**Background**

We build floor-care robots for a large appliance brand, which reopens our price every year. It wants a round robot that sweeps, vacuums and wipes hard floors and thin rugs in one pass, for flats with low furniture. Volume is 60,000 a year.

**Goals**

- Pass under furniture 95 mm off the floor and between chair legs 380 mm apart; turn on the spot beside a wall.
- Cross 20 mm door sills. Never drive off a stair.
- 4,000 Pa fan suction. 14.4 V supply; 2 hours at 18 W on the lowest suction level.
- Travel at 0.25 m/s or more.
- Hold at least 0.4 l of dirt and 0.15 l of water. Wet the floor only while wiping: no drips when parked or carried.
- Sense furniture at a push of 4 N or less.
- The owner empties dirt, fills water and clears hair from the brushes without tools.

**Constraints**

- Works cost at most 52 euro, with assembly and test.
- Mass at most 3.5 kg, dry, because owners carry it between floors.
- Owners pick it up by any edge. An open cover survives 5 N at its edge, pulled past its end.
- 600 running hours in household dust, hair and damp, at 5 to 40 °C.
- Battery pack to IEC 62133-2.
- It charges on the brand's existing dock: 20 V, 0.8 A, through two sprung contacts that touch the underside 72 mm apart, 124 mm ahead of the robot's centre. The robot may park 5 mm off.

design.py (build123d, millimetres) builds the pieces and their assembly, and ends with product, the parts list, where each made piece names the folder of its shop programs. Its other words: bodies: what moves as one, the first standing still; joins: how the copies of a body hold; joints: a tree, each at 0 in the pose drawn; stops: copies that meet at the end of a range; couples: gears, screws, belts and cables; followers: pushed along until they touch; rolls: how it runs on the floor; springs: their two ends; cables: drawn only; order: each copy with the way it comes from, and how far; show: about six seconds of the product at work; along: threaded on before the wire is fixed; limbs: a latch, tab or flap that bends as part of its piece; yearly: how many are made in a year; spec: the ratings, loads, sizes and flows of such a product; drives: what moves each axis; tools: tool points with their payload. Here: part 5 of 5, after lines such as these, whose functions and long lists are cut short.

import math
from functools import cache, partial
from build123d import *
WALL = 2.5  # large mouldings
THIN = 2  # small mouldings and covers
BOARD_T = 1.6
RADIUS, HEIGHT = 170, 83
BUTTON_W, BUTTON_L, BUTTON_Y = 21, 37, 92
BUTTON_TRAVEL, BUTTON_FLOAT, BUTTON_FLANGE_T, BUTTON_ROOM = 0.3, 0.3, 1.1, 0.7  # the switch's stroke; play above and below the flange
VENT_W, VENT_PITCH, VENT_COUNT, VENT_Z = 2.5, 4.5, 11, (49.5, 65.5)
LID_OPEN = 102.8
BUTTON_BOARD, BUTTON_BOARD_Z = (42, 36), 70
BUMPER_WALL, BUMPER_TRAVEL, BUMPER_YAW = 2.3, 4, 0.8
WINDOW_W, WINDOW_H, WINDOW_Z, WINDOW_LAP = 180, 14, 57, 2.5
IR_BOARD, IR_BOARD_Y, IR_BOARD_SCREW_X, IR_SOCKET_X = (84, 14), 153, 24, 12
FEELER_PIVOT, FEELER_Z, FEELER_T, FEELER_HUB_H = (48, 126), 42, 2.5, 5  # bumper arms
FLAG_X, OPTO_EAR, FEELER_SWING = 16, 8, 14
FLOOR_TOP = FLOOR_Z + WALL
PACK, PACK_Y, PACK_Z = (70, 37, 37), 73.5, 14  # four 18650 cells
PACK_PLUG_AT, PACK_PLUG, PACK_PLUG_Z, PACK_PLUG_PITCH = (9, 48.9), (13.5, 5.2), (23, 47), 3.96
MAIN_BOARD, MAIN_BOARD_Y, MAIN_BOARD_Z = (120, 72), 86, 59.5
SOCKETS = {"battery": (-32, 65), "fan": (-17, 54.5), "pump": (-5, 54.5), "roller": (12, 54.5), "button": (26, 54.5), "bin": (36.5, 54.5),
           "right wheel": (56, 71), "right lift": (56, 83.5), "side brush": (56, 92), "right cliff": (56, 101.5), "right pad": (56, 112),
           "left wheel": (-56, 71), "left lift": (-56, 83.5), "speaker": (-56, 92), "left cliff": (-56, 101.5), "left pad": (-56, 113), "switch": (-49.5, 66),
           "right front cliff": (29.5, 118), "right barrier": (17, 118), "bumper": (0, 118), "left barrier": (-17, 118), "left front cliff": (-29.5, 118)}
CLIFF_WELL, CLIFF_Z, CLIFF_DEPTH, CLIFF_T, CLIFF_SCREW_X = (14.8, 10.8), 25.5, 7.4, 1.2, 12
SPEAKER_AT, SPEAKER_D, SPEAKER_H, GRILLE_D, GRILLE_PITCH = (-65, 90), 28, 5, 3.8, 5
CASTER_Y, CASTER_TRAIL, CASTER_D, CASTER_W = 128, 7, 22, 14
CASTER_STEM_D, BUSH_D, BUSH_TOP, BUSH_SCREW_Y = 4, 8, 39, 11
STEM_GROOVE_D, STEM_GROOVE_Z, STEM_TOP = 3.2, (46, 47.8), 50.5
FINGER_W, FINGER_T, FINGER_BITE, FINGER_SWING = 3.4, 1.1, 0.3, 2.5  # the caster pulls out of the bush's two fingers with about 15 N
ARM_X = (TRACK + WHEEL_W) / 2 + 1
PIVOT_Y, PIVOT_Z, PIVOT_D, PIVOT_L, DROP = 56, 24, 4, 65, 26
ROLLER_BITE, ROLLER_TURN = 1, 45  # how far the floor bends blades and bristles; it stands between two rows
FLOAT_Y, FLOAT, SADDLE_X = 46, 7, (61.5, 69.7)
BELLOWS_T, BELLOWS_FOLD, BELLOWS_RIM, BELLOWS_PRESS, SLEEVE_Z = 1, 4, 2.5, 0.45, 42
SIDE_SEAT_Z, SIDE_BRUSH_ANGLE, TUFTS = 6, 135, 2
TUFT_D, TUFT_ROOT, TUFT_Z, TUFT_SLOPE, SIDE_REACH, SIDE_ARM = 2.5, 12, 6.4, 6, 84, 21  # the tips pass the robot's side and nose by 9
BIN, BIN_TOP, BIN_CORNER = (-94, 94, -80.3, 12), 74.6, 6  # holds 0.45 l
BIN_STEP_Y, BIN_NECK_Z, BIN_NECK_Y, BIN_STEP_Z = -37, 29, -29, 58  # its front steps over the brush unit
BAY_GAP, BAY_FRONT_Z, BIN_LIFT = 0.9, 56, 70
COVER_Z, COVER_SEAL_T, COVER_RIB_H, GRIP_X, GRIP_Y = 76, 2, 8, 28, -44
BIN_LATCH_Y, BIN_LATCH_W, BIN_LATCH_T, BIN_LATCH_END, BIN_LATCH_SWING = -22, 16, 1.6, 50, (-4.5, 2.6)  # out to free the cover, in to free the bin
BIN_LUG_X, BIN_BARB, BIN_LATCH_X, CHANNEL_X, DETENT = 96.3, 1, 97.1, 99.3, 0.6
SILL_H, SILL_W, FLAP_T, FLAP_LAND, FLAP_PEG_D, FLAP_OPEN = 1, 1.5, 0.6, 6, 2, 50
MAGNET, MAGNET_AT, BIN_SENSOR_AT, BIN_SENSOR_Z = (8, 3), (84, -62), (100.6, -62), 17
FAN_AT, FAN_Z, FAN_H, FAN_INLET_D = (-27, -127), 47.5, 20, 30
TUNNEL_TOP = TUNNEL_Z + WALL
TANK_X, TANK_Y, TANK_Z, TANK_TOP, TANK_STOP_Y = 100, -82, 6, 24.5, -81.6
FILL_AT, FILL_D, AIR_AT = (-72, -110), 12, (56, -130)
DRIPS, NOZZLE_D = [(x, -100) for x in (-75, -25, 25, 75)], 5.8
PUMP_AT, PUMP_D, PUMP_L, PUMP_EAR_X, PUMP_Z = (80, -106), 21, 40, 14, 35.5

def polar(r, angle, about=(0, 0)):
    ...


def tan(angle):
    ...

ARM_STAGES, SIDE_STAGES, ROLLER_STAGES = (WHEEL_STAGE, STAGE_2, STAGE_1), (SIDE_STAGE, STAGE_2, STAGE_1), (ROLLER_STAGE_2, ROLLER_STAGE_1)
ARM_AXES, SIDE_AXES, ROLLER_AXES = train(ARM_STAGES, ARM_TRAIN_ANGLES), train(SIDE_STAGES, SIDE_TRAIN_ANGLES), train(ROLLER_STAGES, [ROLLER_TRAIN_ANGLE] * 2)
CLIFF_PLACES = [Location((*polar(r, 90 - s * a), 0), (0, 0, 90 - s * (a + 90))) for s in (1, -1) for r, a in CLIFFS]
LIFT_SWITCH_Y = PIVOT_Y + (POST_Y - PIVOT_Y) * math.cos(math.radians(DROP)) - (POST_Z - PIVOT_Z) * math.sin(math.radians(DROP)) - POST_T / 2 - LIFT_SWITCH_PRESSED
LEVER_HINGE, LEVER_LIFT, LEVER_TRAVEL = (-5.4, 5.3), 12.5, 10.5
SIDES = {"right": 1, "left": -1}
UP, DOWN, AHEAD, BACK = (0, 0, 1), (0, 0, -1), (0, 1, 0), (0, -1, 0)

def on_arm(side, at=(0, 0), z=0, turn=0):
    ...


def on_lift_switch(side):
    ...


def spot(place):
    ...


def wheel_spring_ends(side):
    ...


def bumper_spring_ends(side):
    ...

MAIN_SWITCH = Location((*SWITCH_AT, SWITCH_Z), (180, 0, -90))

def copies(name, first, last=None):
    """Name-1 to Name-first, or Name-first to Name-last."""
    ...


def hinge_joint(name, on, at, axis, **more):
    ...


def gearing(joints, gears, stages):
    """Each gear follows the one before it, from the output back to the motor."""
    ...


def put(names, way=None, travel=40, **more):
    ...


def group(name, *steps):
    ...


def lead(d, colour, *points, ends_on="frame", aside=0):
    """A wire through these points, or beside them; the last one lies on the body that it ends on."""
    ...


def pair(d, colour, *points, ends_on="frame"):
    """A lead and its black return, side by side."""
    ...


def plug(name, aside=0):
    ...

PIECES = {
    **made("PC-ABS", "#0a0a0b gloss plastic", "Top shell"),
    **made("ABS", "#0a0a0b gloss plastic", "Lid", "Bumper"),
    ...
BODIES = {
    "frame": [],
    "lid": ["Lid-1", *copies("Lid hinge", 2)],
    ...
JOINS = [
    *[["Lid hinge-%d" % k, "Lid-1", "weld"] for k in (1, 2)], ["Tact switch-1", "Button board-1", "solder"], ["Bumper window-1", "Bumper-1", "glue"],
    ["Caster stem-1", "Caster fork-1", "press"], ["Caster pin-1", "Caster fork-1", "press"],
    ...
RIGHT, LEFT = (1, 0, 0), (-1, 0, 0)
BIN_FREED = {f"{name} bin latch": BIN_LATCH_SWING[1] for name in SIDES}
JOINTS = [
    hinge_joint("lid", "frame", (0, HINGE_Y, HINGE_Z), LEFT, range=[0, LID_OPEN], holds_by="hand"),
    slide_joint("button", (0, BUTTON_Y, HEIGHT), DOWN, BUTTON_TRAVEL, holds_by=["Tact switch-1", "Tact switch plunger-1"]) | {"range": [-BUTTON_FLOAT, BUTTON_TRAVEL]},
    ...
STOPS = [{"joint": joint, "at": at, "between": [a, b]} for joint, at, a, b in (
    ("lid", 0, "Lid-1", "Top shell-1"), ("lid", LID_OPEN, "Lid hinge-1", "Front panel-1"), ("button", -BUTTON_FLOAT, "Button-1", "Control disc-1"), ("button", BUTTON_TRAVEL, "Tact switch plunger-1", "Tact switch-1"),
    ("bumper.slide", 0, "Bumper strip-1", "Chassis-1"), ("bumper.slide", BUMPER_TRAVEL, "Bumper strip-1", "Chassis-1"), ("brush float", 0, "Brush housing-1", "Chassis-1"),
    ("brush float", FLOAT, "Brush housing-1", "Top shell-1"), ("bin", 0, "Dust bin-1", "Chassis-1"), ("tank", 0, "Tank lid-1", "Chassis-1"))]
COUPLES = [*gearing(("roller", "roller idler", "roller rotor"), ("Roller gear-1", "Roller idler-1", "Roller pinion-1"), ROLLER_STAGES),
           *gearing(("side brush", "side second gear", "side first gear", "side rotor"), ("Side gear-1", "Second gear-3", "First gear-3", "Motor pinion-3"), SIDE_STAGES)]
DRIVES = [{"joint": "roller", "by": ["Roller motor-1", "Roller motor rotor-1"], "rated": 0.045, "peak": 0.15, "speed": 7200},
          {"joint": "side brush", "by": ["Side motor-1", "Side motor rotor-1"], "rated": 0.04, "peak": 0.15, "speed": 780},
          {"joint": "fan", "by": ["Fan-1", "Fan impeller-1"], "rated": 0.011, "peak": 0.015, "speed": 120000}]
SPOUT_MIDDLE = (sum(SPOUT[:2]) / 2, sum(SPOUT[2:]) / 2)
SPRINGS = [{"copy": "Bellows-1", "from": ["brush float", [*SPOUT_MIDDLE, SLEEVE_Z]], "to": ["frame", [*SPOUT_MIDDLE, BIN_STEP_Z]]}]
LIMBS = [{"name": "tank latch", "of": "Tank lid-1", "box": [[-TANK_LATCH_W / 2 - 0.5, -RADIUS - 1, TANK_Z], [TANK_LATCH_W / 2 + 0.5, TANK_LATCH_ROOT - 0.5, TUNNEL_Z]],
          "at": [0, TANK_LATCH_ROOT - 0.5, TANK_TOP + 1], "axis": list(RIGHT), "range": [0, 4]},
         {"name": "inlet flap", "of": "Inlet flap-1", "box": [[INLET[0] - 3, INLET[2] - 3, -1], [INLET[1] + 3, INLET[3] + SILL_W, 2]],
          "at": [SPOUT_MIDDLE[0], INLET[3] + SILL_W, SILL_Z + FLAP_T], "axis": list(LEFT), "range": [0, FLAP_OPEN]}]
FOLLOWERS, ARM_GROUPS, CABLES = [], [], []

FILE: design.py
for k, (name, s) in enumerate(SIDES.items(), 1):
    hand, out, inward = name.title(), (s, 0, 0), (-s, 0, 0)
    case, cover, hood, feeler = f"{hand} arm case-1", f"{hand} arm cover-1", f"{hand} wheel hood-1", f"{hand} bumper arm-1"
    pins, screws, motor_bolts = copies("Gear pin", 2 * k - 1, 2 * k), copies("Arm screw", 3 * k - 2, 3 * k), copies("Motor screw", 2 * k - 1, 2 * k)
    arm, shafts = f"{name} suspension", [f"{name} {shaft}" for shaft in ("wheel", "second gear", "first gear", "rotor")]
    gears = [f"{gear}-{k}" for gear in ("Wheel gear", "Second gear", "First gear", "Motor pinion")]
    BODIES |= {arm: [case, cover, *pins, *screws, *motor_bolts, *[f"{n}-{k}" for n in ("Wheel motor", "Wheel bearing", "Cover bearing")]],
               shafts[0]: [f"{n}-{k}" for n in ("Wheel gear", "Axle", "Wheel", "Tyre", "Wheel bearing inner ring", "Cover bearing inner ring", "E-clip")],
               shafts[1]: [gears[1]], shafts[2]: [gears[2]], shafts[3]: [gears[3], f"Wheel motor rotor-{k}"],
               f"{name} lift switch": [f"Lift switch lever-{k}"], f"{name} bumper arm": [feeler]}
    JOINS += [[gears[3], f"Wheel motor rotor-{k}", "press"], [f"Wheel bearing-{k}", case, "press"], [f"Cover bearing-{k}", cover, "press"],
              *[[f"{n} bearing inner ring-{k}", f"Axle-{k}", "press"] for n in ("Wheel", "Cover")],  # a push fit: head and clip hold both bearings in their seats
              [f"Tyre-{k}", f"Wheel-{k}", "overmould"], [f"Lift switch-{k}", hood, "press"]]
    JOINTS += [hinge_joint(arm, "frame", (s * ARM_X, PIVOT_Y, PIVOT_Z), RIGHT, range=[0, DROP], lifted=True),
               *[hinge_joint(shaft, arm, spot(on_arm(s, at, THIN)), LEFT) for shaft, at in zip(shafts, ARM_AXES)],
               hinge_joint(f"{name} lift switch", "frame", spot(on_lift_switch(s) * Pos(*LEVER_HINGE, 2.9)), (0, 0, s), range=[0, LEVER_TRAVEL]),
               hinge_joint(f"{name} bumper arm", "frame", (s * FEELER_PIVOT[0], FEELER_PIVOT[1], FEELER_Z), (0, 0, -s), range=[0, FEELER_SWING])]
    STOPS += [{"joint": arm, "at": at, "between": [piece, hood]} for at, piece in ((0, cover), (DROP, case))]
    (x0, x1), (f0, f1) = sorted((s * (BIN[1] + 0.5), s * (CHANNEL_X + 2))), sorted((s * 0.5, s * BUSH_D))
    LIMBS += [{"name": f"{name} bin latch", "of": "Bin cover-1", "box": [[x0, BIN_LATCH_Y - BIN_LATCH_W, BIN_LATCH_END - 1], [x1, BIN_LATCH_Y + BIN_LATCH_W, COVER_Z - 0.5]],
               "at": [s * (BIN_LATCH_X + 1), BIN_LATCH_Y, COVER_Z - 0.5], "axis": [0, s, 0], "range": list(BIN_LATCH_SWING), "after": {"lid": LID_OPEN, "bin": BIN_LIFT}},
              {"name": f"{name} caster finger", "of": "Caster bush-1", "box": [[f0, -FINGER_W, BUSH_TOP + 0.2], [f1, FINGER_W, STEM_TOP]],
               "at": [s * (CASTER_STEM_D + FINGER_T) / 2, CASTER_Y, BUSH_TOP + 0.2], "axis": [0, s, 0], "range": [0, FINGER_SWING]}]
    COUPLES += gearing(shafts, gears, ARM_STAGES)
    DRIVES.append({"joint": shafts[0], "by": [f"Wheel motor-{k}", f"Wheel motor rotor-{k}"], "rated": 0.15, "peak": 0.6, "speed": 530})
    FOLLOWERS += [{"joint": f"{name} lift switch", "between": [f"Lift switch lever-{k}", case], "toward": -1}, {"joint": f"{name} bumper arm", "between": [feeler, "Bumper-1"], "toward": -1}]
    SPRINGS += [{"copy": f"{piece}-{k}", "from": ["frame", ends[0]], "to": [body, ends[1]]}
                for piece, body, ends in (("Wheel spring", arm, wheel_spring_ends(s)), ("Bumper spring", f"{name} bumper arm", bumper_spring_ends(s)))]
    ARM_GROUPS += [
        group(f"{name} wheel", put(f"Wheel-{k}"), put(f"Tyre-{k}", out)),
        group(f"{name} arm", put(case), put([f"Wheel motor-{k}", f"Wheel motor rotor-{k}"], inward), put(motor_bolts, out), put(gears[3], out), put(pins, out),
              put([f"Wheel bearing-{k}", f"Wheel bearing inner ring-{k}"], inward, 50), put(f"@{name} wheel", inward, 50), put(f"Axle-{k}", inward, 60),
              put(gears[0], out), put(gears[2], out), put(gears[1], out), put(cover, out), put(screws, out),
              put([f"Cover bearing-{k}", f"Cover bearing inner ring-{k}"], out), put(f"E-clip-{k}", DOWN), put(f"Pivot pin-{k}", out, 70))]
    side_cliff, front_cliff = (spot(CLIFF_PLACES[2 * k - n] * Pos(0, 0, CLIFF_Z + CLIFF_T + BOARD_T + 4)) for n in (1, 2))
    mirror_x = lambda *points: [(s * x, y, z) for x, y, z in points]
    CABLES += [
        *pair(1.9, "red rubber", plug(f"{name} wheel"), *mirror_x((52, 68, 72), (49, 56, 72), (54, 38, 72), (68, 28, 72), (88, 27, 73), (95, 35, 72), (95, 44, 66), (94.5, 46.5, 61)), ends_on=arm),
        *pair(1.1, "blue rubber", plug(f"{name} lift"), *mirror_x((51, 81, 73), (45, 66, 75), (44, 40, 72), (62, 23, 71), (82, 21, 71), (99, 20, 71), (112, 6, 71), (120, -28, 72), (134, -33, 72), (142, -16, 71.4), (142, LIFT_SWITCH_Y - 5, 71.4))),
        *pair(1.3, "yellow rubber", plug(f"{name} cliff"), *mirror_x((64, 102, 73), (88, 100, 66), (114, 88, 50)), (*side_cliff[:2], 36), side_cliff),
        *pair(1.3, "yellow rubber", plug(f"{name} front cliff"), *mirror_x((30, 123, 73), (31, 131, 67), (33, 136, 52), (35, 137, 41), (39.5, 141, 36)), front_cliff),
        *pair(1.3, "green rubber", plug(f"{name} barrier"), *mirror_x((18, 122, 73), (20, 129, 68), (24, 124, 54), (25, 119, 46), (22, 122.5, 38))),
        lead(1.6, "red rubber" if s > 0 else "black rubber", plug(f"{name} pad"), *mirror_x((61, 114, 72), (66, 120, 62), (58, 120.5, 38), (46, 120.5, 26), (37, 117, 21), (36, 115.3, 17)))]

# Plus, thermistor and minus, from the board to the connector and from there to the pack: points, and how far the leads lie apart in x and y
PACK_WAYS = [[((SOCKETS["battery"][0], SOCKETS["battery"][1] - 6, MAIN_BOARD_Z + BOARD_T + 4), PACK_PLUG_PITCH, 0), ((-31, 42, 65), PACK_PLUG_PITCH, 0), ((-23, 33, 62), 2, 2), ((-10, 32, 58), 0, 2.5),
              ((2, 37, 55), -2, 2), ((8, 45, 53), -3, 0.5), ((*PACK_PLUG_AT, PACK_PLUG_Z[1]), -PACK_PLUG_PITCH, 0)],
             [((*PACK_PLUG_AT, PACK_PLUG_Z[0]), -PACK_PLUG_PITCH, 0), ((6, 49.5, 17.5), -1.5, 1.5), ((-8, 50.5, 16.5), 0, 2), ((-16, 50.5, 23), 0, 2), ((-14, 50.5, 32), 0, 2), ((-6, 51.5, 34), -2, 1),
              ((-3, PACK_Y - PACK[1] / 2 + 1.5, PACK_Z + PACK[2] / 2), -3, 0)]]

# Rails: pack 14.4 V (12 to 16.8), 3.2 A on the highest level and 8.2 A with every drive stalled, through a 10 A fuse, connector and main switch; 3.3 V, 0.4 A, from a step-down converter;
# the dock's 20 V, 0.8 A, from the pads to a charger chip that starts by itself, on a flat pack too.
# Wheel motors: one DRV8870 each, which limits at 1 A, six cores with the encoder. Roller (3 A stalled), side brush and pump (0.5 A each): a MOSFET each, two cores.
# The controller reads a shunt for each wheel and brush, and stops a stalled one. It runs the pump in short bursts, for 2 ml of water a minute and as much air through the bleed.
# Fan: 2.1 A from the switched rail, PWM and speed line, four cores. Lift switches, light barriers, bin sensor, cliff and bumper boards, button: inputs of the controller, a lead each.
# Sockets of one series and pin count have one pin-out: motors JST PH and XH, cliff sensors and light barriers PH, switches, bin sensor and button ZH, pads EH, loudspeaker PicoBlade.
# Loudspeaker: a MOSFET. There are no brakes: the bridges short the wheel motors. The main switch cuts all drives; its leads pass ahead of the lid's hinge.
CABLES += [
    *[lead(1.8, colour, *[(x + k * dx, y + k * dy, z) for (x, y, z), dx, dy in way]) for way in PACK_WAYS for k, colour in ((-1, "red rubber"), (0, "white rubber"), (1, "black rubber"))],
    *pair(1.8, "red rubber", (*SOCKETS["switch"], MAIN_BOARD_Z + BOARD_T), (-47, 68, 65), (-41, 78, 68), (-44, 91, 72), (-56, 96.5, 74.8), (-75, 96, 70), (-95, 93, 56), (-101, 90.5, 42), spot(MAIN_SWITCH * Pos(3.5, 0, -17))),
    *pair(1.1, "white rubber", plug("speaker"), (-60, 91.5, 71), (-63, 91, 64), (-59, 90, 57), (-46, 90, 56.8), (-42, 90, 51), (-42, 90, 24), (-45, 90, 18), (-54, 90, 17.5), (SPEAKER_AT[0] + 7, SPEAKER_AT[1], FLOOR_TOP + SPEAKER_H - 1)),
    *pair(1.3, "red rubber", plug("side brush"), (61, 92, 71), (67, 93, 66), (67.5, 92, 56)),
    lead(1.5, "red rubber", plug("roller", 1), (13, 48, 72), (12.5, 36, 64), (13, 26, 55), (20, 25.5, 48.5), (28.5, 25.5, 48.1), ends_on="brush float"),
    lead(1.5, "black rubber", plug("roller", -1), (10.5, 48, 72), (10, 36, 63), (10, 31, 47), (17, 35.5, 35), (28.5, 36.1, 33), ends_on="brush float"),
    *pair(1.9, "orange rubber", plug("fan"), (-20, 47, 72), (-40, 29, 74), (-66, 21, 75), (-90, 20, 75), (-102, 13, 75), (-105.5, -4, 74.5), (-105.5, -36, 72), (-103, -74, 67), (-88, -98, 69), (-72, -112, 72), (-56, -124, 73), (FAN_AT[0] - 18, FAN_AT[1], FAN_Z + FAN_H + 5)),
    *pair(1.3, "white rubber", plug("pump"), (-3, 47, 73), (14, 28, 70), (40, 20, 70), (66, 18.5, 75), (90, 19, 75), (102, 12, 75), (105, -4, 74), (105, -36, 70), (103, -74, 64), (92, -88, 62), (83, -89.5, 59), (PUMP_AT[0], PUMP_AT[1] + PUMP_L / 2 - 2.5, 53)),
    *pair(1.3, "green rubber", plug("bin"), (37, 47, 72), (42, 30, 66), (64, 20, 63), (84, 17.6, 62), (95, 16.8, 61), (103, 8, 59), (104.5, -14, 55), (103, -36, 46), (101, -52, 36), (100.6, -61, 26), (*BIN_SENSOR_AT, BIN_SENSOR_Z + THIN)),
    *pair(1.3, "grey rubber", plug("button"), (26, 48, 73), (23, 30, 75), (4, 21, 75), (-16, 28, 75), (-12, 46, 75.3), (-2, 62, 74.5), (0, BUTTON_Y - BUTTON_BOARD[1] / 2, 73.5)),  # long enough to lift the top
    *pair(1.9, "grey rubber", plug("bumper"), (0, 123, 73), (2, 132, 71), (6, 136, 62), (IR_SOCKET_X - 1, 142, 57), (IR_SOCKET_X, IR_BOARD_Y - BOARD_T - 2, WINDOW_Z), ends_on="bumper"),
    lead(4, "clear silicone", (PUMP_AT[0], PUMP_AT[1] - PUMP_L / 2 - 3, 41.5), (78, -138, 45), (67, -140, 52), (58, -133, 47), (*AIR_AT, 38), (*AIR_AT, TUNNEL_TOP + 1)),  # air hose
]

ORDER = [
    *ARM_GROUPS,
    group("caster", put("Caster fork-1"), put("Caster stem-1", DOWN), put("Caster roller-1", DOWN), put("Caster pin-1", RIGHT)),
    group("bearing block", put("Bearing block-1"), put("Roller bush-1", RIGHT)),
    group("roller", put("Roller core-1"), *[put(copies(name, k, k + 1), (0, *polar(1, ROLLER_TURN + 90 * row))) for row, (k, name) in enumerate((k, name) for k in (1, 3) for name in ("Roller blade", "Bristle strip"))],
          put("Roller drive cap-1", RIGHT), put("Roller idle cap-1", LEFT), put("Roller pin-1", LEFT), put("Felt washer-1", LEFT), put("@bearing block", LEFT)),
    group("roller gearbox", put("Roller gear case-1"), put(["Roller motor-1", "Roller motor rotor-1"], LEFT), put(copies("Motor screw", 5, 6), RIGHT), put("Roller pinion-1", RIGHT), put("Gear pin-5", RIGHT),
          put(["Roller bearing-1", "Roller bearing inner ring-1"], RIGHT), put("Roller gear-1", RIGHT), put("Roller idler-1", RIGHT), put("Roller gear cover-1", RIGHT), put(copies("Roller cover screw", 3), RIGHT)),
    group("guard", put("Brush guard-1"), put("Scraper-1", DOWN)),
    group("brush unit", put("Brush housing-1"), put("@roller", DOWN, 50), put("@roller gearbox", RIGHT, 60), put(copies("Roller case screw", 3), RIGHT), put("@guard", DOWN), put("Bellows-1", UP)),
    group("side gearbox", put("Side gear case-1"), put(["Side motor-1", "Side motor rotor-1"], UP), put(copies("Motor screw", 7, 8), DOWN), put("Motor pinion-3", DOWN), put(copies("Gear pin", 6, 7), DOWN),
          put("Side gear-1", DOWN), put("First gear-3", DOWN), put("Second gear-3", DOWN), put("Side gear cover-1", DOWN), put(copies("Side cover screw", 3), DOWN)),
    group("side brush", put("Side brush hub-1"), *[put(f"Bristle tuft-{k}", (*polar(1, SIDE_BRUSH_ANGLE + 360 / TUFTS * (k - 1)), -tan(TUFT_SLOPE))) for k in range(1, TUFTS + 1)]),
    group("fan", put(["Fan-1", "Fan impeller-1"]), put("Exhaust duct-1", BACK)),
    group("bumper", put("Bumper-1"), put("Bumper window-1", BACK, 170), put("Sensor hood-1", BACK, 170), put("Bumper board-1", BACK, 170), put(copies("Bumper board screw", 2), BACK), put("Bumper strip-1", DOWN), put(copies("Strip screw", 6), UP, 60)),
    group("filter", put("HEPA filter-1"), put("Filter seal-1", BACK)),
    group("bin cover", put("Bin cover-1"), put("Cover seal-1", DOWN)),
    group("bin", put("Dust bin-1"), put("Bin magnet-1", DOWN), put("Inlet flap-1", UP), put("@filter", UP, 50), put("Mesh filter-1", UP, 50), put("@bin cover", UP)),
    group("lid", put("Lid-1"), put(copies("Lid hinge", 2), DOWN)),
    group("button board", put("Button board-1"), put(["Tact switch-1", "Tact switch plunger-1"], UP)),
    group("top", put("Top shell-1"), put("@lid", UP), put("Front panel-1", UP), put("Button-1", UP), put("Control disc-1", UP), put(copies("Panel screw", 10), DOWN, 70), put("@button board", DOWN, 70),
          put(copies("Button board screw", 2), DOWN, 70)),
    group("mop", put("Mop plate-1"), put(copies("Hook tape", 2), DOWN), put("Mop cloth-1", DOWN)),
    group("tank lid", put("Tank lid-1"), put("Bleed membrane-1", DOWN)),
    group("tank", put("Water tank-1"), put(copies("Check valve", 4), UP), put("@tank lid", UP), put("Check valve-5", UP), put("Tank plug-1", UP), put("@mop", DOWN)),
    put("Chassis-1"), put(copies("Charging pad", 2), DOWN), put(["Main switch-1", "Main switch rocker-1"], DOWN), put("Battery connector-1", DOWN, 50),
    put("Loudspeaker-1", UP, 70), put("Counterweight-1", UP, 70), put(copies("Counterweight screw", 2), DOWN),
    put(copies("Cliff window", 4), UP, 70), put(copies("Cliff board", 4), UP, 70), put(copies("Cliff screw", 4), UP, 70),
    put("Caster bush-1", UP, 50), put(copies("Caster screw", 2), UP, 50), put("@caster", DOWN),
    put("@brush unit", UP, 70), put(copies("Saddle screw", 2), UP, 60),
    put("@right arm", UP, 70), put("@left arm", UP, 70), put(["Right wheel hood-1", "Left wheel hood-1"], UP, 60), put(copies("Hood screw", 8), UP, 70),
    *[put([f"Lift switch-{k}", f"Lift switch lever-{k}"], UP) for k in (1, 2)], put(copies("Wheel spring", 2), UP), put(copies("Wheel spring screw", 2), UP),
    put("@side gearbox", UP, 80), put(copies("Side gearbox screw", 3), UP, 70),
    put("Air seal-1", DOWN), put("Intake duct-1", UP, 60), put("Filter gasket-1", AHEAD, 10), put("Fan gasket-1", UP), put("@fan", UP), put(copies("Fan screw", 3), UP, 50),
    put("Bin sensor-1", UP, 60), put("Bin sensor screw-1", UP, 60), put("Pump-1", UP, 50), put(copies("Pump screw", 2), UP, 50), put(copies("Light barrier", 2), UP, 50), put(copies("Light barrier screw", 2), UP, 50),
    put("@bumper", UP, 70), put(copies("Tab screw", 2), UP, 70),
    *[put(f"{name.title()} bumper arm-1", UP, 50, turn={"at": [s * FEELER_PIVOT[0], FEELER_PIVOT[1], FEELER_Z], "axis": [0, 0, -s], "angle": FEELER_SWING}) for name, s in SIDES.items()],
    put(copies("Bumper arm screw", 2), UP, 50), put(copies("Bumper spring", 2), UP, 50), put("Bumper spring screw-1", UP, 50),
    put("Main board-1", UP), put(copies("Main board screw", 4), UP), put("@bin", UP, 75), put("@top", UP, 80), put(copies("Shell screw", 6), DOWN, 80),
    put("Battery-1", DOWN, 55), put("Battery door-1", DOWN), put(copies("Door screw", 4), DOWN), put("@side brush", DOWN), put("@tank", BACK, 110),
]

product = {
    "name": "Robot vacuum and mop",
    "yearly": 60000,
    "pieces": PIECES,
    "bodies": BODIES,
    "joins": JOINS,
    "joints": JOINTS,
    "stops": STOPS,
    "couples": COUPLES,
    "followers": FOLLOWERS,
    "springs": SPRINGS,
    "drives": DRIVES,
    "tools": [{"on": "Water tank-1", "at": [0, -122, (TANK_Z + TANK_TOP) / 2], "payload_kg": 0.22}, {"on": "Dust bin-1", "at": [0, BIN_STEP_Y, BIN_STEP_Z], "payload_kg": 0.1}],  # water and dust
    "limbs": LIMBS,
    "rolls": {"along": list(AHEAD), "wheels": [["right wheel", "Tyre-1"], ["left wheel", "Tyre-2"], ["caster roller", "Caster roller-1"]]},
    "cables": CABLES,
    "order": ORDER,
    "show": [{"move": {"button": BUTTON_TRAVEL}, "seconds": 0.3}, {"move": {"button": 0, "inlet flap": FLAP_OPEN}, "seconds": 0.2},
             {"move": {"roll": 400, "side brush": 1080, "roller": 3600, "fan": 7200}, "seconds": 2, "steady": True},
             {"move": {"bumper.slide": BUMPER_TRAVEL, "brush float": FLOAT}, "seconds": 0.3},
             {"move": {"bumper.slide": 0, "brush float": 0, "roll": 300, "caster swivel": 180, "side brush": 1440, "roller": 4680, "fan": 9000}, "seconds": 0.7},
             {"move": {"lid": LID_OPEN, "tank latch": 4, "inlet flap": 0, **BIN_FREED}, "seconds": 1}, {"move": {"bin": BIN_LIFT, "tank": 70}, "seconds": 0.7}, {"move": {"bin": 0, "tank": 0}, "seconds": 0.5},
             {"move": {"lid": 0, "tank latch": 0, **dict.fromkeys(BIN_FREED, 0)}, "seconds": 0.8}],
    "spec": {"size": [2 * RADIUS, 2 * RADIUS, HEIGHT], "grams": 3150, "volts": 14.4, "watts": 18, "run_hours": 2,
             "flows": [{"of": "air", "bar": 0.04, "in": [*SPOUT_MIDDLE, SLEEVE_Z], "out": [0, WALL / 2 - RADIUS, sum(VENT_Z) / 2], "open": {"inlet flap": FLAP_OPEN}},
                       {"of": "water", "bar": 0.03, "in": [*FILL_AT, TANK_TOP - 6], "out": [*DRIPS[0], TANK_Z - 1], "bore": 1}]},
}
